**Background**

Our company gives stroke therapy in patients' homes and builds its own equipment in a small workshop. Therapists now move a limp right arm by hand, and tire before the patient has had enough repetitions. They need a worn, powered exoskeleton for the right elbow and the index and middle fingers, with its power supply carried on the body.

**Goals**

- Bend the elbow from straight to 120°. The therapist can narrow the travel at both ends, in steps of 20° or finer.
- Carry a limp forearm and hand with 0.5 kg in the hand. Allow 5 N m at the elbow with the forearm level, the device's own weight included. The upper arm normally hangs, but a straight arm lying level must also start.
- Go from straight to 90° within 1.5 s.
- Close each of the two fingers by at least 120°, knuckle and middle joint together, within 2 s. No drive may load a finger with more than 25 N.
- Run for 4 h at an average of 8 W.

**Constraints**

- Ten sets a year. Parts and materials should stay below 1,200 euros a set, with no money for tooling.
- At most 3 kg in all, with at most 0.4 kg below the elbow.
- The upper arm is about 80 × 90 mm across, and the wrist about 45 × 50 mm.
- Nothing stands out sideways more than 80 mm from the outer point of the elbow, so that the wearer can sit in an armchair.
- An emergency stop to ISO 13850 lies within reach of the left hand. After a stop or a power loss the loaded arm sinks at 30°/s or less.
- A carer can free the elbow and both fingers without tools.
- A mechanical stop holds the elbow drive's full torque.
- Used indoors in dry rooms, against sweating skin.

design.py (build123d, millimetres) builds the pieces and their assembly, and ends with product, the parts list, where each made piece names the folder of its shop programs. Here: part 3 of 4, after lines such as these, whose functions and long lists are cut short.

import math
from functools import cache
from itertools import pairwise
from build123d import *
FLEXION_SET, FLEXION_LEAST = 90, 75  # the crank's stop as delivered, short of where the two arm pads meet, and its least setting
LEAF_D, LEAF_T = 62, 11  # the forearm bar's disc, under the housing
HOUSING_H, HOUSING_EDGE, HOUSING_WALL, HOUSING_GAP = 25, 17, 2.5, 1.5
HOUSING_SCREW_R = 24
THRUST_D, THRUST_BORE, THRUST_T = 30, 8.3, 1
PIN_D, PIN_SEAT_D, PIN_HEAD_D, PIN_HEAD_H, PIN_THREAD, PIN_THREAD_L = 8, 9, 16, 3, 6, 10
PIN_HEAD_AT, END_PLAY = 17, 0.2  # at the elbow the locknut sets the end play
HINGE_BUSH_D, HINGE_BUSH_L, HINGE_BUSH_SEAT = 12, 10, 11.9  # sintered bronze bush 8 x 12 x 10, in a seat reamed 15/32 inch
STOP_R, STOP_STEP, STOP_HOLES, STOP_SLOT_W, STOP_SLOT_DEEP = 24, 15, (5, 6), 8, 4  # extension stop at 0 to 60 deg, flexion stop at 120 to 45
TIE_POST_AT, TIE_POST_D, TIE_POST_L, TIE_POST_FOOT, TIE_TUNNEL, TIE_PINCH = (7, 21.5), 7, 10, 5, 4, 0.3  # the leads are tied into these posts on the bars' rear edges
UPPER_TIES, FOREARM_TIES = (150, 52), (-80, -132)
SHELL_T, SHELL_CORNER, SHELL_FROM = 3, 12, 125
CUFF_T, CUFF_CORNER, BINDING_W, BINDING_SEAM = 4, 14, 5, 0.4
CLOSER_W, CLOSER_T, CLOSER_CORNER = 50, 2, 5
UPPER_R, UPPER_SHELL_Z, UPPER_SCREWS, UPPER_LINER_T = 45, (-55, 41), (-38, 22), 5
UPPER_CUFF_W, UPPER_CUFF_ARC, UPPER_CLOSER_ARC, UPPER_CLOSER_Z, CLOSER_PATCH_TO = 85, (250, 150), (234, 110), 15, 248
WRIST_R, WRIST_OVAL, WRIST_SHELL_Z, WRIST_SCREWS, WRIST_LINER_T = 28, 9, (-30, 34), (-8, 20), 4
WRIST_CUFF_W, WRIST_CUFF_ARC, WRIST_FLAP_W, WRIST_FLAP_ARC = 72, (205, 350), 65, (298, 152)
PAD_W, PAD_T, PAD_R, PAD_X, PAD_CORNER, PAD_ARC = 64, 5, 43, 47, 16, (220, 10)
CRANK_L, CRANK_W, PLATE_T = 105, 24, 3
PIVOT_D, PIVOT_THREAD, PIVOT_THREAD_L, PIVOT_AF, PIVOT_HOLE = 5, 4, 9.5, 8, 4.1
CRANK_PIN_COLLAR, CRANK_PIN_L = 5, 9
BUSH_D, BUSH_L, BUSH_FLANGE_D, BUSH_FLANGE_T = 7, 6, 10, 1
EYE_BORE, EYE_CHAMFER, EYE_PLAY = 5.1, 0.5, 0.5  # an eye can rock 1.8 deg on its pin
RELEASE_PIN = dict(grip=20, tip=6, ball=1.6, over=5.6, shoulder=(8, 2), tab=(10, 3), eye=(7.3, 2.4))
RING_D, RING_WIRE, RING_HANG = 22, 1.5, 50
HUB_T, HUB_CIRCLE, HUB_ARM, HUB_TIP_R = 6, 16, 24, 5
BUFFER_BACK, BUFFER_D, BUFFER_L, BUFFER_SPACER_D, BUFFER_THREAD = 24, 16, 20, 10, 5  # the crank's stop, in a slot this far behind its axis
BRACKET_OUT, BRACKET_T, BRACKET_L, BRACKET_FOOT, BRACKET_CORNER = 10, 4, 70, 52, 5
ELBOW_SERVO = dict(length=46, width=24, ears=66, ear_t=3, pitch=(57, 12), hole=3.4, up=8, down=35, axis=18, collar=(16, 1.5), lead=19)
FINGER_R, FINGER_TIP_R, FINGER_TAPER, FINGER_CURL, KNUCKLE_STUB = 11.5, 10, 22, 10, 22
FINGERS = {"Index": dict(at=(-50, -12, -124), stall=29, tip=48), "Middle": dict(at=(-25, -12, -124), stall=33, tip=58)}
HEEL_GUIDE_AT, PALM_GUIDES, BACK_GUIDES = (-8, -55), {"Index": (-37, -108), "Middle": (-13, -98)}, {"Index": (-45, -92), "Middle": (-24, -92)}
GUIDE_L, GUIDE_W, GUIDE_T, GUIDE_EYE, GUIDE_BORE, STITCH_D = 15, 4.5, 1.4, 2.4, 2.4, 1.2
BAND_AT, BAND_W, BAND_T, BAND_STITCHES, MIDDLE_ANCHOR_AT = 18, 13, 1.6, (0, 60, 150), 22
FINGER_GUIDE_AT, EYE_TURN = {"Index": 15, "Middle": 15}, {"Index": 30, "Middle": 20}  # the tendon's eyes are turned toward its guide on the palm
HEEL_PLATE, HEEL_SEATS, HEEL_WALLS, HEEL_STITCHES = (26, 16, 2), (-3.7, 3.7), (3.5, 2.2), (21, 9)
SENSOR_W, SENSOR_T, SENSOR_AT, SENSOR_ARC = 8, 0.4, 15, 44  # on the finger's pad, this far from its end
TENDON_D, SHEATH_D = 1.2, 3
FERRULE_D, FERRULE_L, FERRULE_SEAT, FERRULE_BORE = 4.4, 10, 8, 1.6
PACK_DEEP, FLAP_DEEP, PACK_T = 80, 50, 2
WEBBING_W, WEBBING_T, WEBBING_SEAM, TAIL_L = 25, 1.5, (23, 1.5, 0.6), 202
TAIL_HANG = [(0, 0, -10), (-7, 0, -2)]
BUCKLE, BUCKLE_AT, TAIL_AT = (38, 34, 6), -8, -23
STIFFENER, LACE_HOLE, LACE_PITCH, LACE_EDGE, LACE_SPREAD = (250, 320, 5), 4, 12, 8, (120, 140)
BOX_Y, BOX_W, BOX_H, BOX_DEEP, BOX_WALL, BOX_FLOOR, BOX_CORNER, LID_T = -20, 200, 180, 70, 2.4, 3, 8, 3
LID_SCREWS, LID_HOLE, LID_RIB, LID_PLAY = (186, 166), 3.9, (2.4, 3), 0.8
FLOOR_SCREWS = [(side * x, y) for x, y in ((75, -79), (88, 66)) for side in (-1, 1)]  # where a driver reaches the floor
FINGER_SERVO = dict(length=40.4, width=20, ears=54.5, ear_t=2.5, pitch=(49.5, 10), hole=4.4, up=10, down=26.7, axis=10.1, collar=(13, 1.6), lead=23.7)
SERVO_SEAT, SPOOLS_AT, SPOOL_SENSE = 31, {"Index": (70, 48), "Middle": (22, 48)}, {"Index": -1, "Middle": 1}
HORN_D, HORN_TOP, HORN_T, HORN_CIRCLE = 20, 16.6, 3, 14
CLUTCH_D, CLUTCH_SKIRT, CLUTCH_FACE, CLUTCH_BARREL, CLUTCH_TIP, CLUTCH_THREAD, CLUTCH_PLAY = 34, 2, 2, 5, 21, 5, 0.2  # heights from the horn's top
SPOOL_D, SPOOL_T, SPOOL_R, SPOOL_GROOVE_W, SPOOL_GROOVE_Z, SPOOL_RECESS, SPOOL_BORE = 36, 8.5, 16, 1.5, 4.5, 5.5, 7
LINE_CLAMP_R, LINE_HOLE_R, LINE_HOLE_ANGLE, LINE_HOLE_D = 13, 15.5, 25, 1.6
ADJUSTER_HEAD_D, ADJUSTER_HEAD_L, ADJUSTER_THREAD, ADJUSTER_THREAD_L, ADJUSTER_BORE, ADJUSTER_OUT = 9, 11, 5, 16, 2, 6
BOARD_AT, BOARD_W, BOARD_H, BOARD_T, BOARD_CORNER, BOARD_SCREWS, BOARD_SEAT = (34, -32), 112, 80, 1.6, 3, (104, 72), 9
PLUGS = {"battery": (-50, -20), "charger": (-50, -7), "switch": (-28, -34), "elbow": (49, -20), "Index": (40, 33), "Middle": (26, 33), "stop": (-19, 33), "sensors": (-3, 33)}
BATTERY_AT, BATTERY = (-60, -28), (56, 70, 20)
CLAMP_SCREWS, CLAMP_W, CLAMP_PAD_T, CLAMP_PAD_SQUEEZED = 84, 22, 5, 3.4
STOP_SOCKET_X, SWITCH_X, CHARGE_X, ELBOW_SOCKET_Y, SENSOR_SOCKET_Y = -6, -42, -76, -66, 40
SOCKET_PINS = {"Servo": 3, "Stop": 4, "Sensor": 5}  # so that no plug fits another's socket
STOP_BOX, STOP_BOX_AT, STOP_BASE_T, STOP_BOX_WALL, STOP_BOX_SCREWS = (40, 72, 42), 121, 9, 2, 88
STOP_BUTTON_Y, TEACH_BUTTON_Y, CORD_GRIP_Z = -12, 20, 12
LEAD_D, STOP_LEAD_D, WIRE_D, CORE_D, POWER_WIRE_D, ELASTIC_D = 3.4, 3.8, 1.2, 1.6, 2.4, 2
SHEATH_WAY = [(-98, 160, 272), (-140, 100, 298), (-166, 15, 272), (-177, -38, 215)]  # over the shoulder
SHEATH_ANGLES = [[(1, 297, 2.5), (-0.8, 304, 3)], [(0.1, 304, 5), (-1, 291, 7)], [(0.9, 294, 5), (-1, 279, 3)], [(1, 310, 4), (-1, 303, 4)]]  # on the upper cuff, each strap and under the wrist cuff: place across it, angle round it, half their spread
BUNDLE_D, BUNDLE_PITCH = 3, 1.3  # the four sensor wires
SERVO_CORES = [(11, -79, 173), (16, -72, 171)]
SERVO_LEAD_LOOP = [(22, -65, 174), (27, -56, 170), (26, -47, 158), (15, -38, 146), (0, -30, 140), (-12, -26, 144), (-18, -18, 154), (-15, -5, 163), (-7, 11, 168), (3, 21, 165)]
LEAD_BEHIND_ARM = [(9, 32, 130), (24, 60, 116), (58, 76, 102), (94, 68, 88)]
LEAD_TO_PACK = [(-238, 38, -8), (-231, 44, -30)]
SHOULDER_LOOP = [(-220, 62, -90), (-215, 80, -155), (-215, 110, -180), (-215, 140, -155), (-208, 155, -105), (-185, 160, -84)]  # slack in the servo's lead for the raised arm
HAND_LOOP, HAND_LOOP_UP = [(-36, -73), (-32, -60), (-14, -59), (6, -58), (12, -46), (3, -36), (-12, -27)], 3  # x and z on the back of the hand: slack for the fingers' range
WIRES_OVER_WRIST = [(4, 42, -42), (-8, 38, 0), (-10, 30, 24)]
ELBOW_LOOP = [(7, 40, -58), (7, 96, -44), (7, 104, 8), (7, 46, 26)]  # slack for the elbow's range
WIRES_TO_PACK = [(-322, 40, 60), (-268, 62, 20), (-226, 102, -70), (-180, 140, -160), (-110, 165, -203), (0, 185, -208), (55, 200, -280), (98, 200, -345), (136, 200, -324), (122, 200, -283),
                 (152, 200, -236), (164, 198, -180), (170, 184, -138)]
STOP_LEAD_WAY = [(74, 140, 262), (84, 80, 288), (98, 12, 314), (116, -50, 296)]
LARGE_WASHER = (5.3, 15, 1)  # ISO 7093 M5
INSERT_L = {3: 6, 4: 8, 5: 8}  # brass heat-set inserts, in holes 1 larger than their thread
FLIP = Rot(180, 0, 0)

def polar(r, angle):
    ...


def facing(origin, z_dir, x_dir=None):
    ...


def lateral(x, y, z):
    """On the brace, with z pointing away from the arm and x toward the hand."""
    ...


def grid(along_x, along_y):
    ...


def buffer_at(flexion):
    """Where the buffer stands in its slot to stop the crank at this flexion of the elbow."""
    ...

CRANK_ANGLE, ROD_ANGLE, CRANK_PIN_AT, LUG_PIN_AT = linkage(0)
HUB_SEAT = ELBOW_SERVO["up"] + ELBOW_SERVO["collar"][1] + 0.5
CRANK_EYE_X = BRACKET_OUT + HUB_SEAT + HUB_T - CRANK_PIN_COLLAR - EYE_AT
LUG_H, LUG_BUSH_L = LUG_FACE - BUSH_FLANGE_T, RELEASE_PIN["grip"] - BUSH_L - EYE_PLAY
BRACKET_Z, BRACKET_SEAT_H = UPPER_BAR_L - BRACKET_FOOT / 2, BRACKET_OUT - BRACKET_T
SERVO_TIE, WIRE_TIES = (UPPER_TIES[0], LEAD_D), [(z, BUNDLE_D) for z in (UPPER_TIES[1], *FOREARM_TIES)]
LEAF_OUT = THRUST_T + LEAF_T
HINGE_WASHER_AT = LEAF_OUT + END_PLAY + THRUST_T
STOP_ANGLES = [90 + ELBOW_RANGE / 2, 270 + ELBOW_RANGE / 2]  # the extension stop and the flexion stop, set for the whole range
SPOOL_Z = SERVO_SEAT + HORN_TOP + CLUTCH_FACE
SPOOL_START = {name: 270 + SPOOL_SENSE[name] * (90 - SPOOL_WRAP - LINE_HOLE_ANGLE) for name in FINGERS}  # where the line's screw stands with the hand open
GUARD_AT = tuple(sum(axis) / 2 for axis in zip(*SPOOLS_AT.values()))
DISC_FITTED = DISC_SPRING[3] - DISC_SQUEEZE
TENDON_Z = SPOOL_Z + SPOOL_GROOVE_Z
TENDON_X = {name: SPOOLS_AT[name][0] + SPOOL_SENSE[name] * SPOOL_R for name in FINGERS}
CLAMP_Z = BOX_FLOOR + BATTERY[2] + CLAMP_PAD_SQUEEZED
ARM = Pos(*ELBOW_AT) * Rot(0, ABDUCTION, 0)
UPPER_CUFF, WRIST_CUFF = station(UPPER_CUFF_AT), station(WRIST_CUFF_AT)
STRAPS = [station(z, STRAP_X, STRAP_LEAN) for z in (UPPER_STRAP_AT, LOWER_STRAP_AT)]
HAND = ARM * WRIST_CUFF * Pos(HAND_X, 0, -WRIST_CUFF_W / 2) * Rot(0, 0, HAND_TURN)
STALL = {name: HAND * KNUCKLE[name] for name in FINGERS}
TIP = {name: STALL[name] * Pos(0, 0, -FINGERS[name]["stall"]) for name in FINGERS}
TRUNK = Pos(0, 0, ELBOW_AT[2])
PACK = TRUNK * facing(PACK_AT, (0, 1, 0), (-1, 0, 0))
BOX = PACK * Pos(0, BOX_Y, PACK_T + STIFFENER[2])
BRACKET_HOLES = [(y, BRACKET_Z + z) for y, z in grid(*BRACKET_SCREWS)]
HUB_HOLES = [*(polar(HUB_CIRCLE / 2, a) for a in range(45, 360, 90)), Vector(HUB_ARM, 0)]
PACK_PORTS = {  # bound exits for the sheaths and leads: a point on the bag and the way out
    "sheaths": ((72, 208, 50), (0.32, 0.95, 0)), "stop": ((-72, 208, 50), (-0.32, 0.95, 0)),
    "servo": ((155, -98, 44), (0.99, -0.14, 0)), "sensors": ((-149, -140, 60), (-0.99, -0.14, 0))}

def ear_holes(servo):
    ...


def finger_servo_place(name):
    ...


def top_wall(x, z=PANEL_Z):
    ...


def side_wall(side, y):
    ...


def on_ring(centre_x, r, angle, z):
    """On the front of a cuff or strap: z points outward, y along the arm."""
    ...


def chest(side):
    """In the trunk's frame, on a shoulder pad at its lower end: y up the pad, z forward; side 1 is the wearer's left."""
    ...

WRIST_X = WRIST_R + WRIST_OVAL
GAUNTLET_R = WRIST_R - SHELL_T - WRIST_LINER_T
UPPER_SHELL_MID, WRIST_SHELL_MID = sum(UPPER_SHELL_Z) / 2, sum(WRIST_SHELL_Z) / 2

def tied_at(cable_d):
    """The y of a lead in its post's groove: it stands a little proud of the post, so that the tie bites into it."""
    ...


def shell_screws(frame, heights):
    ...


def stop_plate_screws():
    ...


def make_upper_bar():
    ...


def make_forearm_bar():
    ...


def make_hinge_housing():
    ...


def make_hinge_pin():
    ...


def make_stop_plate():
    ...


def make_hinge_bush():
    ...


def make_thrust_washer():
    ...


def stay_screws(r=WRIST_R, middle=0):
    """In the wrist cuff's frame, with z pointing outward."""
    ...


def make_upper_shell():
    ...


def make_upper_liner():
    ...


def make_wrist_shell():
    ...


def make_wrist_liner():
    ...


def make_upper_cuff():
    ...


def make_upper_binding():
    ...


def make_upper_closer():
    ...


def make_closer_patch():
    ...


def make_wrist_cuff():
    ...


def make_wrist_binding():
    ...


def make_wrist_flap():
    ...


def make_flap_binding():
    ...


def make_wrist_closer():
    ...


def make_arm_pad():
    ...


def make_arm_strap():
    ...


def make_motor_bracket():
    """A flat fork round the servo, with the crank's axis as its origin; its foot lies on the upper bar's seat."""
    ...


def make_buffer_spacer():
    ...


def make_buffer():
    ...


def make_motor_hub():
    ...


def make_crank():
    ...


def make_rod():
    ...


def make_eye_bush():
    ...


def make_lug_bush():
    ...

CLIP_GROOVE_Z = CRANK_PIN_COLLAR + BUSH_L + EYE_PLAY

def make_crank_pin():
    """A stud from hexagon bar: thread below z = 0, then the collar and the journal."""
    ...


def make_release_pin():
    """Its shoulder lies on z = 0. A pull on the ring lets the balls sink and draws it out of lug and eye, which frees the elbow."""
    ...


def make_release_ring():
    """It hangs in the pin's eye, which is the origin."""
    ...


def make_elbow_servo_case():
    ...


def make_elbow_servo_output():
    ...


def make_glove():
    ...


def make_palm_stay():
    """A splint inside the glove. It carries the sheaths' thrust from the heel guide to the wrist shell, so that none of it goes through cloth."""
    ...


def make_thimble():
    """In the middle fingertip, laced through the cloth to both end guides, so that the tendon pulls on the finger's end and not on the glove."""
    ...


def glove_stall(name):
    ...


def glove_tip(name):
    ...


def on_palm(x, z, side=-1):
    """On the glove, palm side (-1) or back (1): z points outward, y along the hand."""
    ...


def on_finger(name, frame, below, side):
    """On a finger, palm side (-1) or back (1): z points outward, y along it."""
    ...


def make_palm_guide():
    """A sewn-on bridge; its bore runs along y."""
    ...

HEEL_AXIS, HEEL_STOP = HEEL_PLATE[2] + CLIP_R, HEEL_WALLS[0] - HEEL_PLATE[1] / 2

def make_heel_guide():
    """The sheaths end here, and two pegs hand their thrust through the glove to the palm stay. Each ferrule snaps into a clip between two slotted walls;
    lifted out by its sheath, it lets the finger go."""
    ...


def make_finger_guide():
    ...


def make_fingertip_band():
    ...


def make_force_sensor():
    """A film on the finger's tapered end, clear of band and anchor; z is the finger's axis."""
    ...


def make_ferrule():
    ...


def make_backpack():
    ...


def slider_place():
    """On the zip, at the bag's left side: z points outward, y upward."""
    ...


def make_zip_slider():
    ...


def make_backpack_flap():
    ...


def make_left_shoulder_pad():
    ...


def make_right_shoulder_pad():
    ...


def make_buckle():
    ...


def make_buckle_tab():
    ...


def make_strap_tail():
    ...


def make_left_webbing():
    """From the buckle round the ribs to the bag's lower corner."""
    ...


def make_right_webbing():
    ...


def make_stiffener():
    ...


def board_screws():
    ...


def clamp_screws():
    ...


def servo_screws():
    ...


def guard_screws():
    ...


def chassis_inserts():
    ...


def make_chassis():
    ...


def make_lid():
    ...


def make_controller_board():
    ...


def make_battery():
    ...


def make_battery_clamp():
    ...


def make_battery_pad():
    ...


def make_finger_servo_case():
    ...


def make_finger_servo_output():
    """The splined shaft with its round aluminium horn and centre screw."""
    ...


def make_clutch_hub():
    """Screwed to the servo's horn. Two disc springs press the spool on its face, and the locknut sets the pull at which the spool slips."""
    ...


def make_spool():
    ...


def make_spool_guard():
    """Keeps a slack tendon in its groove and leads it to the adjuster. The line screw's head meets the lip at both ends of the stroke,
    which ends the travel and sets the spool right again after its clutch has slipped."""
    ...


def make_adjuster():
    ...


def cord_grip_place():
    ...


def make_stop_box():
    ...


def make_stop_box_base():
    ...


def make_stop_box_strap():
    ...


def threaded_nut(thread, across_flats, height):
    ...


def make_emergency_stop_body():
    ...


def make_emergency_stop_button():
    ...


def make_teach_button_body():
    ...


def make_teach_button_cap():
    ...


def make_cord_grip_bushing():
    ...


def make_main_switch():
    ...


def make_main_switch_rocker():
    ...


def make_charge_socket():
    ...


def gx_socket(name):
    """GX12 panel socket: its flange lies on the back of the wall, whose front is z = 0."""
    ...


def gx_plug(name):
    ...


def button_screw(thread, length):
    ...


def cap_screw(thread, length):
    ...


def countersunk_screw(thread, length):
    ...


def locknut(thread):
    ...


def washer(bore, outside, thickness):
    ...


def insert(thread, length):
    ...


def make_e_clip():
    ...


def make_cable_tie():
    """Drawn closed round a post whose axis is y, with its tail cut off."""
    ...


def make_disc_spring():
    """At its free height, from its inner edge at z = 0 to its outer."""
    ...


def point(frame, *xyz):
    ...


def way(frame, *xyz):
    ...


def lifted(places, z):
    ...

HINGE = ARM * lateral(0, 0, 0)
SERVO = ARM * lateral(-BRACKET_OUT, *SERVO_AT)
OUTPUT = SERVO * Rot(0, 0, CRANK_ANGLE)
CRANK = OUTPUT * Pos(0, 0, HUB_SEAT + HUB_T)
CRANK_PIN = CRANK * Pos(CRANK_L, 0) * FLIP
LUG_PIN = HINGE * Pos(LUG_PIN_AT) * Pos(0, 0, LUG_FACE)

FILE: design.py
RELEASE = LUG_PIN * Pos(0, 0, BUSH_L + EYE_PLAY) * Rot(0, 0, 90)
STOP_PLATE_SEATS = [HINGE * place for place in stop_plate_screws()]
UPPER, WRIST = ARM * UPPER_CUFF, ARM * WRIST_CUFF
BRACKET_SEATS = [ARM * lateral(-BRACKET_SEAT_H, y, z) for y, z in BRACKET_HOLES]
BUFFER = SERVO * Pos(buffer_at(FLEXION_SET))
BUFFER_FOOT, BUFFER_TOP = LARGE_WASHER[2], LARGE_WASHER[2] + BUFFER_L
STAY_SEATS = [WRIST * place for place in stay_screws()]
EAR_SEATS = [SERVO * Pos(x, y) for x, y in ear_holes(ELBOW_SERVO)]
HOUSING_SEATS = [HINGE * Pos(side * HOUSING_SCREW_R, 0, LEAF_OUT) for side in (-1, 1)]
SHELL_SEATS = shell_screws(UPPER, UPPER_SCREWS) + shell_screws(WRIST, WRIST_SCREWS)
BAND = TIP["Index"] * Pos(0, 0, -BAND_AT)
SENSORS = {name: TIP[name] * Pos(0, 0, SENSOR_AT - FINGERS[name]["tip"]) for name in FINGERS}
HEEL = on_palm(*HEEL_GUIDE_AT)
HEEL_FERRULES = {name: HEEL * facing((x, HEEL_STOP, HEEL_AXIS), (0, 1, 0)) for name, x in zip(FINGERS, HEEL_SEATS)}
SPOOL = {name: BOX * Pos(*SPOOLS_AT[name], SPOOL_Z) * Rot(0, 0, SPOOL_START[name]) for name in FINGERS}
CLUTCHES = lifted(SPOOL.values(), -CLUTCH_FACE)
DISC_WAIST = SPOOL_T + LARGE_WASHER[2] + DISC_FITTED  # where the two disc springs meet
ADJUSTER = {name: BOX * top_wall(TENDON_X[name], TENDON_Z) for name in FINGERS}
FERRULE_AT = ADJUSTER_OUT + ADJUSTER_HEAD_L - FERRULE_SEAT
SWITCH, CHARGER = BOX * top_wall(SWITCH_X), BOX * top_wall(CHARGE_X)
SOCKETS = ELBOW_SOCKET, STOP_SOCKET, SENSOR_SOCKET = BOX * side_wall(1, ELBOW_SOCKET_Y), BOX * top_wall(STOP_SOCKET_X), BOX * side_wall(-1, SENSOR_SOCKET_Y)
BOARD = BOX * Pos(*BOARD_AT, BOARD_SEAT)
FLOOR_SEATS = [BOX * Pos(x, y, BOX_FLOOR) for x, y in FLOOR_SCREWS]
STOP_BASE = TRUNK * chest(1) * Pos(0, STOP_BOX_AT)
STOP_SHELL = STOP_BASE * Pos(0, 0, STOP_BASE_T)
STOP_SEATS = [STOP_SHELL * Pos(0, side * STOP_BOX_SCREWS / 2) for side in (-1, 1)]
STOP_BUTTON, TEACH_BUTTON = (STOP_SHELL * Pos(0, y, STOP_BOX[2]) for y in (STOP_BUTTON_Y, TEACH_BUTTON_Y))
CORD_GRIP = STOP_SHELL * cord_grip_place()
SIDES = (1, -1)  # the wearer's left and right


# ---------------------------------------------------------------- cables
def via(body, frame, xyz=(0, 0, 0), heading=None):
    return body, point(frame, *xyz), heading and way(frame, *heading)


def free(*xyz):
    return via("frame", TRUNK, xyz)


def cable(d, finish, *stops):
    """Where a stop gives no heading, the cable flows from the stop before to the next."""
    points = [stops[0][1], *(stop[1] for stop in stops), stops[-1][1]]
    flow = lambda a, b, c: (b - a) / max((b - a).length, 1) + (c - b) / max((c - b).length, 1)
    return {"d": d, "finish": finish, "through": [[body, xyz(at), xyz((heading or flow(*points[i:i + 3])).normalized())] for i, (body, at, heading) in enumerate(stops)]}


def xyz(vector):
    return [round(value, 3) for value in vector]


def port(name, across=0.0, up=0.0, sense=1):
    return via("frame", PACK * facing(*PACK_PORTS[name], (0, 0, 1)), (up, across, 0), (0, 0, sense))


def plug(name, across=0.0, up=0.0):
    return via("frame", BOARD, (PLUGS[name][0] + across, PLUGS[name][1] + up, BOARD_T), (0, 0, -1))


def over_plug(name, across=0.0, height=20):
    return via("frame", BOARD, (PLUGS[name][0] + across, PLUGS[name][1], height))


IN, OUT, ALONG, BACK = (0, 0, -1), (0, 0, 1), (0, -1, 0), (0, 1, 0)


def sheath_way(name):
    """From the adjuster over the shoulder, down the front of the arm and under the wrist cuff to the heel guide."""
    side, ferrule = 2 * list(FINGERS).index(name) - 1, HEEL_FERRULES[name]
    cuff_r, pad_r, wrist_r = UPPER_R + CUFF_T + CLOSER_T + SHEATH_D / 2 + 0.5, PAD_R + SHEATH_D / 2 + 0.7, (WRIST_R + GAUNTLET_R) / 2
    over = lambda body, frame, x, r, width, angles, heading=None: [via(body, frame * on_ring(x, r, angle + side * spread, end * width / 2), heading=heading) for end, angle, spread in angles]
    return [via("frame", ADJUSTER[name], (0, 0, FERRULE_AT + FERRULE_L - FERRULE_SEAT), OUT), via("frame", ADJUSTER[name], (0, 0, 40), OUT), port("sheaths", -2.5 * side),
            *(free(x + 2.5 * side, y, z) for x, y, z in SHEATH_WAY), *over("frame", UPPER, UPPER_R, cuff_r, UPPER_CUFF_W, SHEATH_ANGLES[0]),
            *over("frame", ARM * STRAPS[0], PAD_X, pad_r, PAD_W, SHEATH_ANGLES[1]), *over("forearm", ARM * STRAPS[1], PAD_X, pad_r, PAD_W, SHEATH_ANGLES[2]),
            *over("forearm", WRIST, WRIST_X, wrist_r, WRIST_CUFF_W, SHEATH_ANGLES[3], ALONG), via("forearm", ferrule, (0, 0, FERRULE_L + 6), IN), via("forearm", ferrule, (0, 0, FERRULE_L - FERRULE_SEAT), IN)]


def finger_line(name, side):
    """Through the eyes of one finger, on the palm side (-1) or the back (1)."""
    finger, eye = name.lower(), (0, 0, GUIDE_EYE)
    return [via("forearm", on_palm(*(PALM_GUIDES if side < 0 else BACK_GUIDES)[name], side), eye, ALONG), via(f"{finger} stall", on_finger(name, STALL[name], FINGER_GUIDE_AT[name], side), eye, ALONG),
            via(f"{finger} tip", on_finger(name, TIP[name], BAND_AT if name == "Index" else MIDDLE_ANCHOR_AT, side), (0, -GUIDE_W / 2, GUIDE_EYE), ALONG)]

def tendon(name):
    sense = SPOOL_SENSE[name]
    hole = polar(SPOOL_R, sense * LINE_HOLE_ANGLE)
    heel, palm = point(HEEL_FERRULES[name], 0, 0, -HEEL_WALLS[0]), point(on_palm(*PALM_GUIDES[name]), 0, GUIDE_W / 2, GUIDE_EYE)
    return cable(TENDON_D, "#d8d8d4 cord", via(f"{name.lower()} spool", SPOOL[name], (hole.X, hole.Y, SPOOL_GROOVE_Z), tuple(polar(1, sense * (LINE_HOLE_ANGLE + 90)))),
                 via("frame", BOX, (TENDON_X[name], SPOOLS_AT[name][1], TENDON_Z), BACK), via("frame", ADJUSTER[name], (0, 0, ADJUSTER_OUT - ADJUSTER_THREAD_L), OUT), *sheath_way(name),
                 via("forearm", HEEL_FERRULES[name], (0, 0, -HEEL_WALLS[0] / 2), IN), *(("forearm", heel + (palm - heel) * share, palm - heel) for share in (0.1, 0.9)), *finger_line(name, -1))


def tied(body, z, cable_d, across=0.0, out=0.0, sense=1):
    """Through a tie post's groove, up the arm (1) or down (-1)."""
    return [via(body, ARM, (TIE_POST_AT[0] + across, tied_at(cable_d) + out, z + end * TIE_POST_L / 2), (0, 0, sense)) for end in (-sense, sense)]


def servo_lead():
    """Three cores leave the case, and go on in one jacket."""
    sleeve, jacket = (ELBOW_SERVO["axis"] + 2, -ELBOW_SERVO["lead"]), Vector(SERVO_LEAD_LOOP[0])
    heading = tuple((Vector(SERVO_LEAD_LOOP[1]) - Vector(SERVO_CORES[-1])).normalized())
    return [cable(LEAD_D, "black rubber", via("frame", ARM, tuple(jacket), heading), *(via("frame", ARM, at) for at in SERVO_LEAD_LOOP[1:]),
                  *tied("frame", *SERVO_TIE, sense=-1), *(via("frame", ARM, at) for at in LEAD_BEHIND_ARM),
                  *(free(*at) for at in LEAD_TO_PACK + SHOULDER_LOOP), port("servo", sense=-1), via("frame", ELBOW_SOCKET, (0, 0, 28), IN)),
            *(cable(CORE_D, f"{colour} plastic", via("frame", SERVO, (sleeve[0], -k * CORE_D, sleeve[1]), (1, 0, 0)), *(via("frame", ARM, (x, y + k * CORE_D, z + k)) for x, y, z in SERVO_CORES),
                    via("frame", ARM, tuple(jacket + Vector(0, 0, 0.8 * k)), heading)) for k, colour in ((1, "white"), (0, "black"), (-1, "red")))]


def sensor_wire(name, k, finish):
    """From a fingertip over the back of the hand, along the bars and behind the wearer to the pack."""
    finger, a, b = name.lower(), *(BUNDLE_PITCH * (i - 0.5) for i in divmod(k, 2))
    edge = -1 if name == "Index" else 1
    round_tip = [Vector(0, 0, b + rise) + polar(FINGER_R + out, 270 + edge * angle) for angle, out, rise in ((SENSOR_ARC / 2, -0.3, 0), (70, 0.2, 0), (120, 1.5, 4))]
    return cable(WIRE_D, finish, *(via(f"{finger} tip", SENSORS[name], tuple(at)) for at in round_tip),
                 via(f"{finger} tip", TIP[name], (7 * edge + b, FINGER_R + 3, -BAND_AT)), via(f"{finger} stall", STALL[name], (5 * edge + b, FINGER_R + 8, -FINGERS[name]["stall"] / 2)),
                 via("forearm", on_palm(BACK_GUIDES[name][0] + 10 * edge + b, -85, 1), (0, 0, 6)), *(via("forearm", on_palm(x + a, z - a, 1), (0, 0, HAND_LOOP_UP + b)) for x, z in HAND_LOOP),
                 *(via("forearm", WRIST, (x + a, y + b, z)) for x, y, z in WIRES_OVER_WRIST), *tied("forearm", *WIRE_TIES[2], a, b), *tied("forearm", *WIRE_TIES[1], a, b),
                 *(via("forearm" if z < 0 else "frame", ARM, (x + a, y + b, z)) for x, y, z in ELBOW_LOOP), *tied("frame", *WIRE_TIES[0], a, b),
                 *(free(x + 3 * b, y + 3 * a, z) for x, y, z in WIRES_TO_PACK), port("sensors", a, b, -1), via("frame", PACK, (a - 140, b - 110, 58)), via("frame", PACK, (a - 150, -20, 46 + b)),
                 via("frame", SENSOR_SOCKET, (a, b, 28), IN))


def stop_lead():
    """Four cores in one jacket, which part in the stop box: a pair to each button."""
    jacket_end = STOP_SHELL * Pos(0, STOP_BOX[1] / 2 - 9, CORD_GRIP_Z)
    core = lambda finish, x, z, *stops: cable(WIRE_D, finish, via("frame", jacket_end, (x, 0, z), ALONG), *stops)
    return [cable(STOP_LEAD_D, "black rubber", via("frame", STOP_SOCKET, (0, 0, 28), OUT), via("frame", STOP_SOCKET, (0, 0, 42), OUT), port("stop"),
                  *(free(*at) for at in STOP_LEAD_WAY), via("frame", CORD_GRIP, (0, 0, 6), IN), via("frame", jacket_end, heading=ALONG)),
            core("red plastic", -0.7, -0.7, via("frame", STOP_BUTTON, (0, 4.3, -32), ALONG)),
            core("red plastic", 0.7, -0.7, via("frame", STOP_BUTTON, (9, 4, -33), ALONG), via("frame", STOP_BUTTON, (1.4, -4.3, -32), (-1, 0, 0))),
            *(core("blue plastic", 0.7 * side, 0.7, via("frame", TEACH_BUTTON, (2.5 * side, 0, -23), OUT)) for side in (-1, 1))]


def box_wiring():
    socket_pins = (0, 0, -BOX_WALL - 10)
    wires = [cable(POWER_WIRE_D, finish, via("frame", BOX, (BATTERY_AT[0] + 18 + 3 * side, BATTERY_AT[1] + BATTERY[1] / 2, 16), BACK), via("frame", BOX, (BATTERY_AT[0] + 20 + 3 * side, 22, 28)),
                   via("frame", BOX, (BATTERY_AT[0] + 30 + 3 * side, 4, 42)), via("frame", BOX, (-20 + 3 * side, -40, 42)), plug("battery", up=-2.5 * side)) for side, finish in ((1, "red plastic"), (-1, "black plastic"))]
    wires += [cable(POWER_WIRE_D, "red plastic", via("frame", SWITCH, (0, 5 + 5 * side, -26), IN), via("frame", BOX, (-28 + 3 * side, 20, 50)), via("frame", BOX, (4 + 3 * side, -50, 46)), plug("switch", 2.5 * side))
              for side in (-1, 1)]
    wires += [cable(CORE_D, finish, via("frame", CHARGER, (0, 2 * side - 2, -18.5), IN), via("frame", BOX, (-62 + side, 30, 54)), via("frame", BOX, (-22 + side, -22, 36)), plug("charger", up=-1.25 * side))
              for side, finish in ((1, "red plastic"), (-1, "black plastic"))]
    wires += [cable(LEAD_D, "black rubber", via("frame", ELBOW_SOCKET, socket_pins, IN), via("frame", BOX, (70, -56, 42)), via("frame", BOX, (78, -42, 34)), plug("elbow")),
              cable(LEAD_D, "black rubber", via("frame", STOP_SOCKET, socket_pins, IN), via("frame", BOX, (-4, 26, 40)), via("frame", BOX, (6, 1, 38)), plug("stop")),
              cable(LEAD_D, "black rubber", via("frame", SENSOR_SOCKET, socket_pins, IN), via("frame", BOX, (-52, 28, 36)), via("frame", BOX, (-10, -6, 36)), via("frame", BOX, (20, -6, 38)), plug("sensors"))]
    for name in FINGERS:
        x, y, sense = *SPOOLS_AT[name], SPOOL_SENSE[name]
        wires += [cable(WIRE_D, f"{colour} plastic", via("frame", BOX * finger_servo_place(name), (FINGER_SERVO["axis"] + 2, 0, 1.3 * k - FINGER_SERVO["lead"]), (1, 0, 0)),
                        via("frame", BOX, (x + 4.5 * sense, y + 16.5, 7.3 + 1.3 * k), (sense, 0, 0)), via("frame", BOX, (x + 10 * sense, y + 16.5, 7.3 + 1.3 * k), (sense, 0, 0)),
                        via("frame", BOX, (x + 15 * sense, y + 10, 8 + 1.3 * k), ALONG), via("frame", BOX, (x + 15 * sense, y - 32, 26 + 1.3 * k + 2 * sense)),
                        over_plug(name, 2.5 * k - 3, 22), plug(name, 2.5 * k)) for k, colour in ((-1, "brown"), (0, "red"), (1, "orange"))]
    return wires


# ---------------------------------------------------------------- words for the product's description
def copies(name, *numbers):
    """The first so many copies, or those from one number to another."""
    first, last = (1, *numbers) if len(numbers) == 1 else numbers
    return [f"{name}-{n}" for n in range(first, last + 1)]


def put(names, frame=None, heading=OUT, travel=30):
    names = [names] if isinstance(names, str) else names
    return {"put": names, "from": xyz(way(frame, *heading)), "travel": travel} if frame else {"put": names}


def wound(*names):
    return [{"put": [name], "in_place": "wound"} for name in names]


def group(name, steps, frame, heading=OUT, travel=40):
    return [{"group": name, "steps": steps}, put(f"@{name}", frame, heading, travel)]


def made(name, material, finish, **more):
    return {name: {"folder": name.lower().replace(" ", "_"), "material": material, "finish": finish, **more}}


def bought(names, what, finish=None, material=None, grams=None, **more):
    entry = {"bought": what, "finish": finish, "material": material, "grams": grams, **more}
    return {name: {key: value for key, value in entry.items() if value is not None} for name in names.split(", ")}


def thread(male, d, pitch, z0, z1, x=0, y=0):
    return {"male": male, "d": d, "pitch": pitch, "from": [x, y, z0], "to": [x, y, z1]}


def hinge(name, on, moves, frame, heading=OUT, **more):
    return {"name": name, "type": "hinge", "on": on, "moves": moves, "at": xyz(frame.position), "axis": xyz(way(frame, *heading)), **more}


if __name__ == "__main__":
    m3x8, m4x10, m3_insert, m4_insert, m4_washer = button_screw(3, 8), button_screw(4, 10), insert(3, INSERT_L[3]), insert(4, INSERT_L[4]), washer(4.3, 9, 0.8)
    stop_screw, thrust_washer, eye_bush, m3x12, m3_nut, ferrule = cap_screw(4, 6), make_thrust_washer(), make_eye_bush(), button_screw(3, 12), locknut(3), make_ferrule()
    arm_pad, arm_strap, palm_guide, finger_guide, sensor = make_arm_pad(), make_arm_strap(), make_palm_guide(), make_finger_guide(), make_force_sensor()
    plate_screw, board_screw, line_screw, line_washer = countersunk_screw(3, 8), button_screw(3, 6), cap_screw(3, 8), washer(3.2, 7, 0.5)
    clutch_hub, large_washer, disc_spring, m5_locknut = make_clutch_hub(), washer(*LARGE_WASHER), make_disc_spring(), locknut(CLUTCH_THREAD)
    floor_insert, floor_screw = insert(4, STIFFENER[2]), button_screw(4, 8)
    buckle, buckle_tab, strap_tail = make_buckle(), make_buckle_tab(), make_strap_tail()
    finger_servo, finger_output, spool, adjuster, m5_insert, m5_nut = make_finger_servo_case(), make_finger_servo_output(), make_spool(), make_adjuster(), insert(5, INSERT_L[5]), threaded_nut(5, 8, 2.5)
    socket_nut, cable_tie = threaded_nut(12, 14, 2), make_cable_tie()
    assembly = Compound(children=[
        ARM * make_upper_bar(),  # Upper bar-1
        ARM * make_forearm_bar(),  # Forearm bar-1
        HINGE * Pos(0, 0, HOUSING_GAP) * make_hinge_housing(),  # Hinge housing-1
        HINGE * Pos(0, 0, -PIN_HEAD_AT) * make_hinge_pin(),  # Hinge pin-1
        HINGE * Pos(0, 0, THRUST_T + (LEAF_T - HINGE_BUSH_L) / 2) * make_hinge_bush(),  # Hinge bush-1
        *[HINGE * Pos(0, 0, z) * thrust_washer for z in (0, LEAF_OUT + END_PLAY)],  # Thrust washer
        HINGE * Pos(0, 0, HINGE_WASHER_AT) * washer(6.4, 18, 1.6),  # Hinge washer-1
        HINGE * Pos(0, 0, HINGE_WASHER_AT + 1.6) * locknut(PIN_THREAD),  # Hinge nut-1
        HINGE * Pos(0, 0, -PLATE_T) * make_stop_plate(),  # Stop plate-1
        *[place * m3_insert for place in lifted(STOP_PLATE_SEATS, -PLATE_T)],  # Plate insert
        *[place * plate_screw for place in STOP_PLATE_SEATS],  # Plate screw
        *[HINGE * Pos(polar(STOP_R, angle)) * stop_screw for angle in STOP_ANGLES],  # Stop screw
        *[place * m3_insert for place in HOUSING_SEATS],  # Housing insert
        *[place * m3x8 for place in lifted(HOUSING_SEATS, PLATE_T)],  # Housing screw
        *[place * m4_insert for place in BRACKET_SEATS + SHELL_SEATS],  # Bar insert
        *[place * m4x10 for place in lifted(BRACKET_SEATS, BRACKET_T) + lifted(SHELL_SEATS, SHELL_T)],  # Bar screw
        SERVO * Pos(0, 0, -BRACKET_T) * make_motor_bracket(),  # Motor bracket-1
        *[BUFFER * Pos(0, 0, z) * large_washer for z in (BUFFER_TOP, 0, -BRACKET_T - LARGE_WASHER[2])],  # Buffer washer
        BUFFER * Pos(0, 0, BUFFER_FOOT) * make_buffer_spacer(),  # Buffer spacer-1
        BUFFER * Pos(0, 0, BUFFER_FOOT) * make_buffer(),  # Buffer-1
        BUFFER * Pos(0, 0, BUFFER_TOP + LARGE_WASHER[2]) * cap_screw(BUFFER_THREAD, 35),  # Buffer screw-1
        BUFFER * Pos(0, 0, -BRACKET_T - LARGE_WASHER[2]) * FLIP * m5_locknut,  # Buffer nut-1
        SERVO * make_elbow_servo_case(),  # Elbow servo case-1
        OUTPUT * make_elbow_servo_output(),  # Elbow servo output-1
        *[place * m3x12 for place in lifted(EAR_SEATS, ELBOW_SERVO["ear_t"])],  # Ear screw
        *[place * FLIP * m3_nut for place in lifted(EAR_SEATS, -BRACKET_T)],  # Ear nut
        OUTPUT * Pos(0, 0, HUB_SEAT) * make_motor_hub(),  # Motor hub-1
        CRANK * make_crank(),  # Crank-1
        *[CRANK * Pos(hole) * Pos(0, 0, PLATE_T) * m3x8 for hole in HUB_HOLES],  # Hub screw
        CRANK * Pos(0, 0, PLATE_T) * m4x10,  # Centre screw-1
        CRANK_PIN * make_crank_pin(),  # Crank pin-1
        CRANK_PIN * Pos(0, 0, -PLATE_T) * FLIP * m4_washer,  # Pin washer-1
        CRANK_PIN * Pos(0, 0, -PLATE_T - 0.8) * FLIP * locknut(PIVOT_THREAD),  # Pin nut-1
        LUG_PIN * Pos(0, 0, -LUG_BUSH_L) * make_lug_bush(),  # Lug bush-1
        RELEASE * make_release_pin(),  # Release pin-1
        RELEASE * Pos(0, 0, RELEASE_PIN["eye"][0]) * Rot(RING_HANG, 0, 0) * make_release_ring(),  # Release ring-1
        HINGE * Pos(CRANK_PIN_AT) * Pos(0, 0, CRANK_EYE_X) * Rot(0, 0, ROD_ANGLE) * make_rod(),  # Rod-1
        *[pin * Pos(0, 0, collar + EYE_PLAY / 2) * eye_bush for pin, collar in ((CRANK_PIN, CRANK_PIN_COLLAR), (LUG_PIN, 0))],  # Eye bush
        CRANK_PIN * Pos(0, 0, CLIP_GROOVE_Z + 0.05) * make_e_clip(),  # E-clip-1
        UPPER * Pos(0, 0, UPPER_SHELL_MID) * make_upper_shell(),  # Upper shell-1
        UPPER * Pos(0, 0, UPPER_SHELL_MID) * make_upper_liner(),  # Upper liner-1
        UPPER * make_upper_cuff(),  # Upper cuff-1
        UPPER * make_upper_binding(),  # Upper binding-1
        UPPER * Pos(0, 0, UPPER_CLOSER_Z) * make_closer_patch(),  # Closer patch-1
        UPPER * Pos(0, 0, UPPER_CLOSER_Z) * make_upper_closer(),  # Upper closer-1
        WRIST * Pos(0, 0, WRIST_SHELL_MID) * make_wrist_shell(),  # Wrist shell-1
        WRIST * Pos(0, 0, WRIST_SHELL_MID) * make_wrist_liner(),  # Wrist liner-1
        WRIST * make_wrist_cuff(),  # Wrist cuff-1
        WRIST * make_wrist_binding(),  # Wrist binding-1
        WRIST * make_wrist_flap(),  # Wrist flap-1
        WRIST * make_flap_binding(),  # Flap binding-1
        WRIST * make_wrist_closer(),  # Wrist closer-1
        *[ARM * strap * arm_pad for strap in STRAPS],  # Arm pad
        *[ARM * strap * arm_strap for strap in STRAPS],  # Arm strap
        HAND * make_glove(),  # Glove-1
        STALL["Index"] * glove_stall("Index"),  # Index stall-1
        TIP["Index"] * glove_tip("Index"),  # Index tip-1
        STALL["Middle"] * glove_stall("Middle"),  # Middle stall-1
        TIP["Middle"] * glove_tip("Middle"),  # Middle tip-1
        HAND * make_palm_stay(),  # Palm stay-1
        *[place * m3_insert for place in lifted(STAY_SEATS, -SHELL_T - 0.2)],  # Stay insert
        *[place * plate_screw for place in STAY_SEATS],  # Stay screw
        TIP["Middle"] * make_thimble(),  # Thimble-1
        HEEL * make_heel_guide(),  # Heel guide-1
        *[on_palm(*places[name], side) * palm_guide for places, side in ((PALM_GUIDES, -1), (BACK_GUIDES, 1)) for name in FINGERS],  # Palm guide
        *[on_finger(*at, side) * finger_guide for at in (*((name, STALL[name], FINGER_GUIDE_AT[name]) for name in FINGERS), ("Middle", TIP["Middle"], MIDDLE_ANCHOR_AT)) for side in (-1, 1)],  # Finger guide
        BAND * make_fingertip_band(),  # Fingertip band-1
        *[place * sensor for place in SENSORS.values()],  # Force sensor
        *[place * ferrule for place in (*HEEL_FERRULES.values(), *lifted(ADJUSTER.values(), FERRULE_AT))],  # Ferrule
        *[ARM * facing((*TIE_POST_AT, z), (0, -1, 0), (1, 0, 0)) * cable_tie for z in UPPER_TIES + FOREARM_TIES],  # Cable tie
        PACK * make_backpack(),  # Backpack-1
        PACK * slider_place() * make_zip_slider(),  # Zip slider-1
        PACK * Pos(0, 0, PACK_DEEP + FLAP_DEEP) * Rot(0, 180, 0) * make_backpack_flap(),  # Backpack flap-1
        TRUNK * make_left_shoulder_pad(),  # Left shoulder pad-1
        TRUNK * make_right_shoulder_pad(),  # Right shoulder pad-1
        *[TRUNK * chest(side) * buckle_tab for side in SIDES],  # Buckle tab
        *[TRUNK * chest(side) * Pos(0, BUCKLE_AT, WEBBING_T) * buckle for side in SIDES],  # Buckle
        *[TRUNK * chest(side) * Pos(0, TAIL_AT, WEBBING_T - 0.2) * Rot(*hang) * strap_tail for side, hang in zip(SIDES, TAIL_HANG)],  # Strap tail
        TRUNK * make_left_webbing(),  # Left webbing-1
        TRUNK * make_right_webbing(),  # Right webbing-1
        PACK * Pos(0, 0, PACK_T) * make_stiffener(),  # Stiffener-1
        BOX * make_chassis(),  # Chassis-1
        BOX * Pos(0, 0, BOX_DEEP) * make_lid(),  # Lid-1
        *[place * floor_insert for place in lifted(FLOOR_SEATS, -BOX_FLOOR)],  # Floor insert
        *[place * m4_washer for place in FLOOR_SEATS],  # Floor washer
        *[place * floor_screw for place in lifted(FLOOR_SEATS, 0.8)],  # Floor screw
        *[BOX * place * m3_insert for place in chassis_inserts()],  # Chassis insert
        *[BOX * finger_servo_place(name) * finger_servo for name in FINGERS],  # Finger servo case
        *[place * finger_output for place in lifted(SPOOL.values(), SERVO_SEAT - SPOOL_Z)],  # Finger servo output
        *[BOX * place * m3x8 for place in lifted(servo_screws(), FINGER_SERVO["ear_t"])],  # Servo screw
        *[place * clutch_hub for place in CLUTCHES],  # Clutch hub
        *[place * Pos(0, side * HORN_CIRCLE / 2, CLUTCH_BARREL) * m3x8 for place in CLUTCHES for side in (-1, 1)],  # Horn screw
        *[place * spool for place in SPOOL.values()],  # Spool
        *[place * Pos(0, 0, z) * large_washer for place in SPOOL.values() for z in (SPOOL_T, DISC_WAIST + DISC_FITTED)],  # Clutch washer
        *[place * Pos(0, 0, DISC_WAIST) * turn * disc_spring for place in SPOOL.values() for turn in (FLIP, Location())],  # Disc spring
        *[place * m5_locknut for place in lifted(SPOOL.values(), DISC_WAIST + DISC_FITTED + LARGE_WASHER[2])],  # Clutch nut
        *[place * Pos(LINE_CLAMP_R, 0, SPOOL_T) * line_washer for place in SPOOL.values()],  # Line washer
        *[place * Pos(LINE_CLAMP_R, 0, SPOOL_T + 0.5) * line_screw for place in SPOOL.values()],  # Line screw
        BOX * Pos(*GUARD_AT, SPOOL_Z) * make_spool_guard(),  # Spool guard-1
        *[BOX * Pos(x, y, SPOOL_Z + PLATE_T) * m3x8 for x, y in guard_screws()],  # Guard screw
        *[place * m5_insert for place in ADJUSTER.values()],  # Adjuster insert
        *[place * m5_nut for place in ADJUSTER.values()],  # Adjuster nut
        *[place * adjuster for place in lifted(ADJUSTER.values(), ADJUSTER_OUT)],  # Adjuster
        BOARD * make_controller_board(),  # Controller board-1
        *[BOX * Pos(x, y, BOARD_SEAT + BOARD_T) * board_screw for x, y in board_screws()],  # Board screw
        BOX * Pos(*BATTERY_AT, BOX_FLOOR) * make_battery(),  # Battery-1
        BOX * Pos(*BATTERY_AT, CLAMP_Z - CLAMP_PAD_T) * make_battery_pad(),  # Battery pad-1
        BOX * Pos(*BATTERY_AT, CLAMP_Z) * make_battery_clamp(),  # Battery clamp-1
        *[BOX * Pos(x, y, CLAMP_Z + PLATE_T) * m3x8 for x, y in clamp_screws()],  # Clamp screw
        *[BOX * Pos(x, y, BOX_DEEP + LID_T) * m3x8 for x, y in grid(*LID_SCREWS)],  # Lid screw
        SWITCH * make_main_switch(),  # Main switch-1
        SWITCH * make_main_switch_rocker(),  # Main switch rocker-1
        CHARGER * make_charge_socket(),  # Charge socket-1
        ELBOW_SOCKET * gx_socket("Servo"),  # Servo socket-1
        ELBOW_SOCKET * gx_plug("Servo"),  # Servo plug-1
        STOP_SOCKET * gx_socket("Stop"),  # Stop socket-1
        STOP_SOCKET * gx_plug("Stop"),  # Stop plug-1
        SENSOR_SOCKET * gx_socket("Sensor"),  # Sensor socket-1
        SENSOR_SOCKET * gx_plug("Sensor"),  # Sensor plug-1
        *[place * socket_nut for place in (*SOCKETS, CHARGER * Pos(0, 0, -BOX_WALL) * FLIP)],  # Socket nut
        STOP_BASE * make_stop_box_base(),  # Stop box base-1
        STOP_BASE * Rot(90, 0, 0) * make_stop_box_strap(),  # Stop box strap-1
        STOP_SHELL * make_stop_box(),  # Stop box-1
        *[place * m3_insert for place in STOP_SEATS],  # Stop box insert
        *[place * m3x8 for place in lifted(STOP_SEATS, PLATE_T)],  # Stop box screw
        STOP_BUTTON * make_emergency_stop_body(),  # Emergency stop body-1
        STOP_BUTTON * make_emergency_stop_button(),  # Emergency stop button-1
        STOP_BUTTON * Pos(0, 0, -STOP_BOX_WALL) * FLIP * threaded_nut(16, 19, 3),  # Emergency stop nut-1
        TEACH_BUTTON * make_teach_button_body(),  # Teach button body-1
        TEACH_BUTTON * make_teach_button_cap(),  # Teach button cap-1
        TEACH_BUTTON * Pos(0, 0, -STOP_BOX_WALL) * FLIP * socket_nut,  # Teach button nut-1
        CORD_GRIP * make_cord_grip_bushing(),  # Cord grip-1
    ])

    CREAM, NAVY, WHITE, BLACK, GREY = "#e4d9b4 plastic", "#1c2452 fabric", "#d9dce4 fabric", "#17171c fabric", "#8d9096 plastic"
    ELBOW_DRIVE = "serial bus servo 12 V, 6.5 N m rated, 9 N m at its 1.7 A limit, coreless motor, six steel spur stages 1250:1, two ball bearings, absolute encoder, cut-out at 60 C"
    LOCK_PIN = "ball lock pin 5 x 20, double acting, with pull ring, stainless, 10 kN double shear"
    FINGER_DRIVE = "hobby servo standard 60 g, digital, 6 V, 270 deg, 2 N m, potentiometer, round aluminium horn"
    GLOVE, BAG = "stretch glove, right hand, size L", "backpack 18 litres with padded straps"
    STOP, TEACH, ROCKER = "emergency stop button 16 mm, latching, 1 NC, 5 A", "push button 12 mm, 1 NO, 2 A", "rocker switch 30 x 22, 16 A, snap-in"
    product = {
        "name": "Wearable upper limb rehabilitation exoskeleton: elbow and two fingers",
        "yearly": 10,
        "stands": False,
        "mounted": ["Upper bar-1", "Backpack-1"],
        "pieces": {
            **made("Upper bar", "PA12", CREAM), **made("Forearm bar", "PA12", CREAM), **made("Hinge housing", "PA12", CREAM),
            **made("Hinge pin", "stainless steel 303", "stainless steel"), **made("Stop plate", "stainless steel 304", "stainless steel"), **made("Thrust washer", "acetal (POM)", "white plastic"),
            **made("Motor bracket", "aluminium 7075-T6", "grey anodised"), **made("Motor hub", "aluminium 6061-T6", "black anodised"),
            **made("Crank", "aluminium 7075-T6", "grey anodised"),
            **made("Rod", "stainless steel 304", "stainless steel"), **made("Eye bush", "phosphor bronze", "bronze"),
            **made("Crank pin", "stainless steel 303", "stainless steel"), **made("Lug bush", "phosphor bronze", "bronze"),
            **made("Upper shell", "ABS", CREAM), **made("Wrist shell", "ABS", CREAM), **made("Upper liner", "foam", BLACK), **made("Wrist liner", "foam", BLACK),
            **made("Upper cuff", "fabric", NAVY), **made("Upper closer", "fabric", NAVY), **made("Closer patch", "fabric", NAVY),
            **made("Wrist cuff", "fabric", NAVY), **made("Wrist flap", "fabric", NAVY), **made("Wrist closer", "fabric", NAVY),
            **made("Upper binding", "fabric", WHITE), **made("Wrist binding", "fabric", WHITE), **made("Flap binding", "fabric", WHITE),
            **made("Arm pad", "fabric", BLACK), **made("Arm strap", "fabric", BLACK),
            **made("Heel guide", "PA12", GREY), **made("Palm guide", "PA12", GREY),
            **made("Finger guide", "PA12", GREY), **made("Fingertip band", "PA12", "white plastic"), **made("Palm stay", "PA12", "black plastic"), **made("Thimble", "PA12", "black plastic"),
            **made("Ferrule", "aluminium 6061-T6", "aluminium"), **made("Adjuster", "brass C360", "brass"), **made("Spool", "acetal (POM)", "white plastic"),

            **made("Clutch hub", "aluminium 6061-T6", "aluminium", threads=[thread(True, CLUTCH_THREAD, 0.8, CLUTCH_TIP, CLUTCH_FACE + SPOOL_T)]), **made("Spool guard", "PA12", GREY),
            **made("Stiffener", "PP", "black plastic"), **made("Chassis", "PA12", "dark grey plastic"), **made("Lid", "PETG", "dark grey plastic"),
            **made("Battery clamp", "ABS", CREAM), **made("Battery pad", "foam", BLACK),
            **made("Stop box", "PA12", "#e0b820 plastic"), **made("Stop box base", "PA12", "black plastic"), **made("Stop box strap", "fabric", BLACK), **made("Controller board", "FR4", "green"),
            **bought("Elbow servo case", ELBOW_DRIVE, "#1b1b1e paint", "aluminium", 124),
            **bought("Elbow servo output", ELBOW_DRIVE, "steel", "steel", 4, threads=[thread(False, 4, 0.7, HUB_SEAT + HUB_T, HUB_SEAT + HUB_T - 9)]),
            **bought("Finger servo case", FINGER_DRIVE, "black plastic", "PA6-GF30", 58.8),
            **bought("Finger servo output", FINGER_DRIVE, "aluminium", "aluminium", 4, threads=[thread(False, 3, 0.5, HORN_TOP, HORN_TOP - HORN_T, 0, side * HORN_CIRCLE / 2) for side in (-1, 1)]),
            **bought("Glove", GLOVE, BLACK, "fabric", 26), **bought("Index stall, Middle stall, Index tip, Middle tip", GLOVE, BLACK, "fabric", 2),
            **bought("Force sensor", "film force sensor 8 mm, 0.2 to 20 N", "black plastic", "PET", 0.2, flexible=True),
            **bought("Backpack", BAG, BLACK, "fabric", 220), **bought("Backpack flap", BAG, BLACK, "fabric", 170), **bought("Left shoulder pad, Right shoulder pad", BAG, "#d9502c fabric", "fabric", 45),
            **bought("Zip slider", BAG, "nickel", "zinc", 3),
            **bought("Buckle", BAG, "black plastic", "acetal (POM)", 6), **bought("Buckle tab, Strap tail, Left webbing, Right webbing", BAG, "#2a2a33 fabric", "fabric", 5),
            **bought("Battery", "lithium-ion pack 3S 18650, 11.1 V 3.5 Ah, 8 A, with protection board and thermistor", "blue plastic", "PVC", 155),
            **bought("Main switch", ROCKER, "black plastic", "PA6", 9), **bought("Main switch rocker", ROCKER, "red plastic", "PC", 2),
            **bought("Charge socket", "DC panel socket 5.5 x 2.1, M12 x 1, 5 A", "black plastic", "PA6", 4, threads=[thread(True, 12, 1, 0, -14)]),
            **{piece: entry for name, pins in SOCKET_PINS.items() for piece, entry in {
                **bought(f"{name} socket", f"round panel socket GX12, {pins} pins, 5 A", "nickel", "zinc", 5, threads=[thread(True, 12, 1, -BOX_WALL, 9.5 - BOX_WALL)]),
                **bought(f"{name} plug", f"round cable plug GX12, {pins} pins, 5 A", "nickel", "zinc", 10, threads=[thread(False, 12, 1, 5 - BOX_WALL, 9.5 - BOX_WALL)])}.items()},
            **bought("Socket nut", "panel nut M12 x 1", "nickel", "brass", 1, threads=[thread(False, 12, 1, 0, 2)]),
            **bought("Emergency stop body", STOP, "black plastic", "PA6", 9, threads=[thread(True, 16, 1, 0, -9.5)]), **bought("Emergency stop button", STOP, "red plastic", "PC", 6),
            **bought("Emergency stop nut", "panel nut M16 x 1", "black plastic", "PA6", 1, threads=[thread(False, 16, 1, 0, 3)]),
            **bought("Teach button body", TEACH, "nickel", "brass", 6, threads=[thread(True, 12, 0.75, 0, -12)]), **bought("Teach button cap", TEACH, "nickel", "brass", 1),
            **bought("Teach button nut", "panel nut M12 x 0.75", "nickel", "brass", 1, threads=[thread(False, 12, 0.75, 0, 2)]),
            **bought("Cord grip", "strain relief bushing, hole 8 x 7.3, round cord 3.8", "black plastic", "PA6", 0.54),
            **bought("Hinge washer", "large or penny washer ISO7093 M6, 18 x 1.6, zinc steel", "zinc steel", "steel"), **bought("Hinge nut", "ISO7040 M6"),
            **bought("Plate insert, Housing insert, Stay insert, Chassis insert, Stop box insert", "INSERT M3x6"), **bought("Bar insert", "INSERT M4x8"), **bought("Adjuster insert", "INSERT M5x8"),
            **bought("Floor insert", "INSERT M4x5"),
            # The screws that have no locknut are bought with a nylon locking patch
            **bought("Housing screw, Hub screw, Servo screw, Horn screw, Guard screw, Clamp screw, Lid screw, Stop box screw", "ISO7380 M3x8"), **bought("Board screw", "ISO7380 M3x6"),
            **bought("Ear screw", "ISO7380 M3x12", "zinc steel"), **bought("Bar screw, Centre screw", "ISO7380 M4x10", "zinc steel"), **bought("Plate screw, Stay screw", "ISO10642 M3x8"),
            **bought("Stop screw", "ISO4762 M4x6"), **bought("Line screw", "ISO4762 M3x8"), **bought("Clutch nut, Buffer nut", "ISO7040 M5"), **bought("Buffer screw", "ISO4762 M5x35"),
            **bought("Buffer spacer", "aluminium round spacer M5 x 20, plain, outside 10", "aluminium", "aluminium", 3.04),
            **bought("Buffer", "polyurethane tube 16 x 10, 95 Shore A, cut 20 long", "black rubber", "TPU", 2.9),
            **bought("Cable tie", "cable tie 2.5 x 100, nylon, 80 N", "black plastic", "pa66", 0.3, flexible=True),
            **bought("Clutch washer, Buffer washer", "large or penny washer ISO7093 M5, 15 x 1, zinc steel", "zinc steel", "steel"),
            **bought("Disc spring", "disc spring DIN 2093 B, 10 x 5.2 x 0.4, 209 N", "phosphated, dark grey", "spring steel 51CrV4", 0.18, flexible=True),
            **bought("Floor screw", "ISO7380 M4x8"), **bought("Ear nut", "ISO10511 M3"), **bought("Pin nut", "ISO10511 M4"), **bought("Adjuster nut", "ISO4035 M5"),
            **bought("Line washer", "ISO7089 M3"), **bought("Pin washer, Floor washer", "ISO7089 M4"),
            **bought("Hinge bush", "sintered bronze bush 8 x 12 x 10", "bronze", "sintered bronze SINT-A50, oil-soaked", 4.15),
            **bought("E-clip", "DIN6799 4", "zinc steel"), **bought("Release pin", LOCK_PIN, "stainless steel", "stainless steel 304", 5.5), **bought("Release ring", LOCK_PIN, "stainless steel", "stainless steel 304", 0.9),
        },
        "bodies": {
            "frame": ["Upper bar-1"],
            "crank": ["Elbow servo output-1", "Motor hub-1", "Crank-1", *copies("Hub screw", 5), "Centre screw-1", "Crank pin-1", "Pin washer-1", "Pin nut-1", "E-clip-1"],
            "rod": ["Rod-1", *copies("Eye bush", 2)],
            "crank stop": ["Buffer screw-1", *copies("Buffer washer", 3), "Buffer spacer-1", "Buffer-1", "Buffer nut-1"],
            "forearm": ["Forearm bar-1", "Hinge bush-1", "Hinge housing-1", *copies("Housing insert", 2), *copies("Housing screw", 2), *copies("Bar insert", 7, 8), *copies("Bar screw", 7, 8),
                        "Lug bush-1", "Release pin-1", "Release ring-1", "Wrist shell-1", "Wrist liner-1", "Wrist cuff-1", "Wrist binding-1", "Wrist flap-1",
                        "Flap binding-1", "Wrist closer-1", "Arm pad-2", "Arm strap-2", "Glove-1", "Heel guide-1", *copies("Ferrule", 2), *copies("Palm guide", 4),
                        "Palm stay-1", *copies("Stay insert", 2), *copies("Stay screw", 2), *copies("Cable tie", 3, 4)],
            "index stall": ["Index stall-1", *copies("Finger guide", 1, 2)], "index tip": ["Index tip-1", "Fingertip band-1", "Force sensor-1"],
            "middle stall": ["Middle stall-1", *copies("Finger guide", 3, 4)], "middle tip": ["Middle tip-1", "Thimble-1", *copies("Finger guide", 5, 6), "Force sensor-2"],
            **{f"{name.lower()} spool": [*(f"{piece}-{n}" for piece in ("Finger servo output", "Clutch hub", "Spool", "Clutch nut", "Line washer", "Line screw")),
                                         *(copy for piece in ("Horn screw", "Clutch washer", "Disc spring") for copy in copies(piece, 2 * n - 1, 2 * n))] for n, name in enumerate(FINGERS, 1)},
            "stop button": ["Emergency stop button-1"], "teach button": ["Teach button cap-1"],
        },
        "joins": [
            ["Hinge pin-1", "Upper bar-1", "press"], *[[bush, "Forearm bar-1", "press"] for bush in ("Hinge bush-1", "Lug bush-1")], *[[bush, "Rod-1", "crimp"] for bush in copies("Eye bush", 2)],
            ["Release pin-1", "Lug bush-1", "snap"],
            # Each ferrule is crimped on its sheath, so that a slack tendon lets nothing come apart
            *[[ferrule, "Heel guide-1", "snap"] for ferrule in copies("Ferrule", 2)], *[[ferrule, adjuster, "glue"] for ferrule, adjuster in zip(copies("Ferrule", 3, 4), copies("Adjuster", 2))],
            ["Upper liner-1", "Upper shell-1", "glue"], ["Wrist liner-1", "Wrist shell-1", "glue"], ["Battery pad-1", "Battery clamp-1", "glue"],
            ["Force sensor-1", "Index tip-1", "glue"], ["Force sensor-2", "Middle tip-1", "glue"], ["Main switch-1", "Chassis-1", "snap"], ["Cord grip-1", "Stop box-1", "snap"],
            *[[a, b, "sew"] for a, b in (
                ("Upper cuff-1", "Upper shell-1"), ("Upper binding-1", "Upper cuff-1"), ("Closer patch-1", "Upper shell-1"), ("Upper closer-1", "Upper cuff-1"), ("Upper closer-1", "Closer patch-1"),
                ("Wrist cuff-1", "Wrist shell-1"), ("Wrist binding-1", "Wrist cuff-1"), ("Wrist flap-1", "Wrist shell-1"), ("Flap binding-1", "Wrist flap-1"), ("Wrist closer-1", "Wrist flap-1"),
                *zip(copies("Arm pad", 2), copies("Arm strap", 2)), ("Glove-1", "Palm stay-1"), ("Heel guide-1", "Glove-1"), ("Thimble-1", "Middle tip-1"),
                *((guide, "Glove-1") for guide in copies("Palm guide", 4)), ("Fingertip band-1", "Index tip-1"), ("Stiffener-1", "Backpack-1"), ("Stop box base-1", "Stop box strap-1"),
                *zip(copies("Finger guide", 6), 2 * ["Index stall-1"] + 2 * ["Middle stall-1"] + 2 * ["Middle tip-1"]))],
            ["Arm strap-1", "Upper bar-1", "tie"], ["Arm strap-2", "Forearm bar-1", "tie"], ["Stop box strap-1", "Left shoulder pad-1", "tie"],
            *[[tie, bar, "tie"] for tie, bar in zip(copies("Cable tie", 4), 2 * ["Upper bar-1"] + 2 * ["Forearm bar-1"])],
            *[[bush, host, "press"] for host, bushes in (
                ("Upper bar-1", copies("Bar insert", 6) + copies("Plate insert", 3)), ("Forearm bar-1", copies("Bar insert", 7, 8) + copies("Housing insert", 2)),
                ("Chassis-1", copies("Chassis insert", 20) + copies("Adjuster insert", 2)), ("Stiffener-1", copies("Floor insert", 4)),
                ("Stop box base-1", copies("Stop box insert", 2)), ("Palm stay-1", copies("Stay insert", 2))) for bush in bushes],
        ],
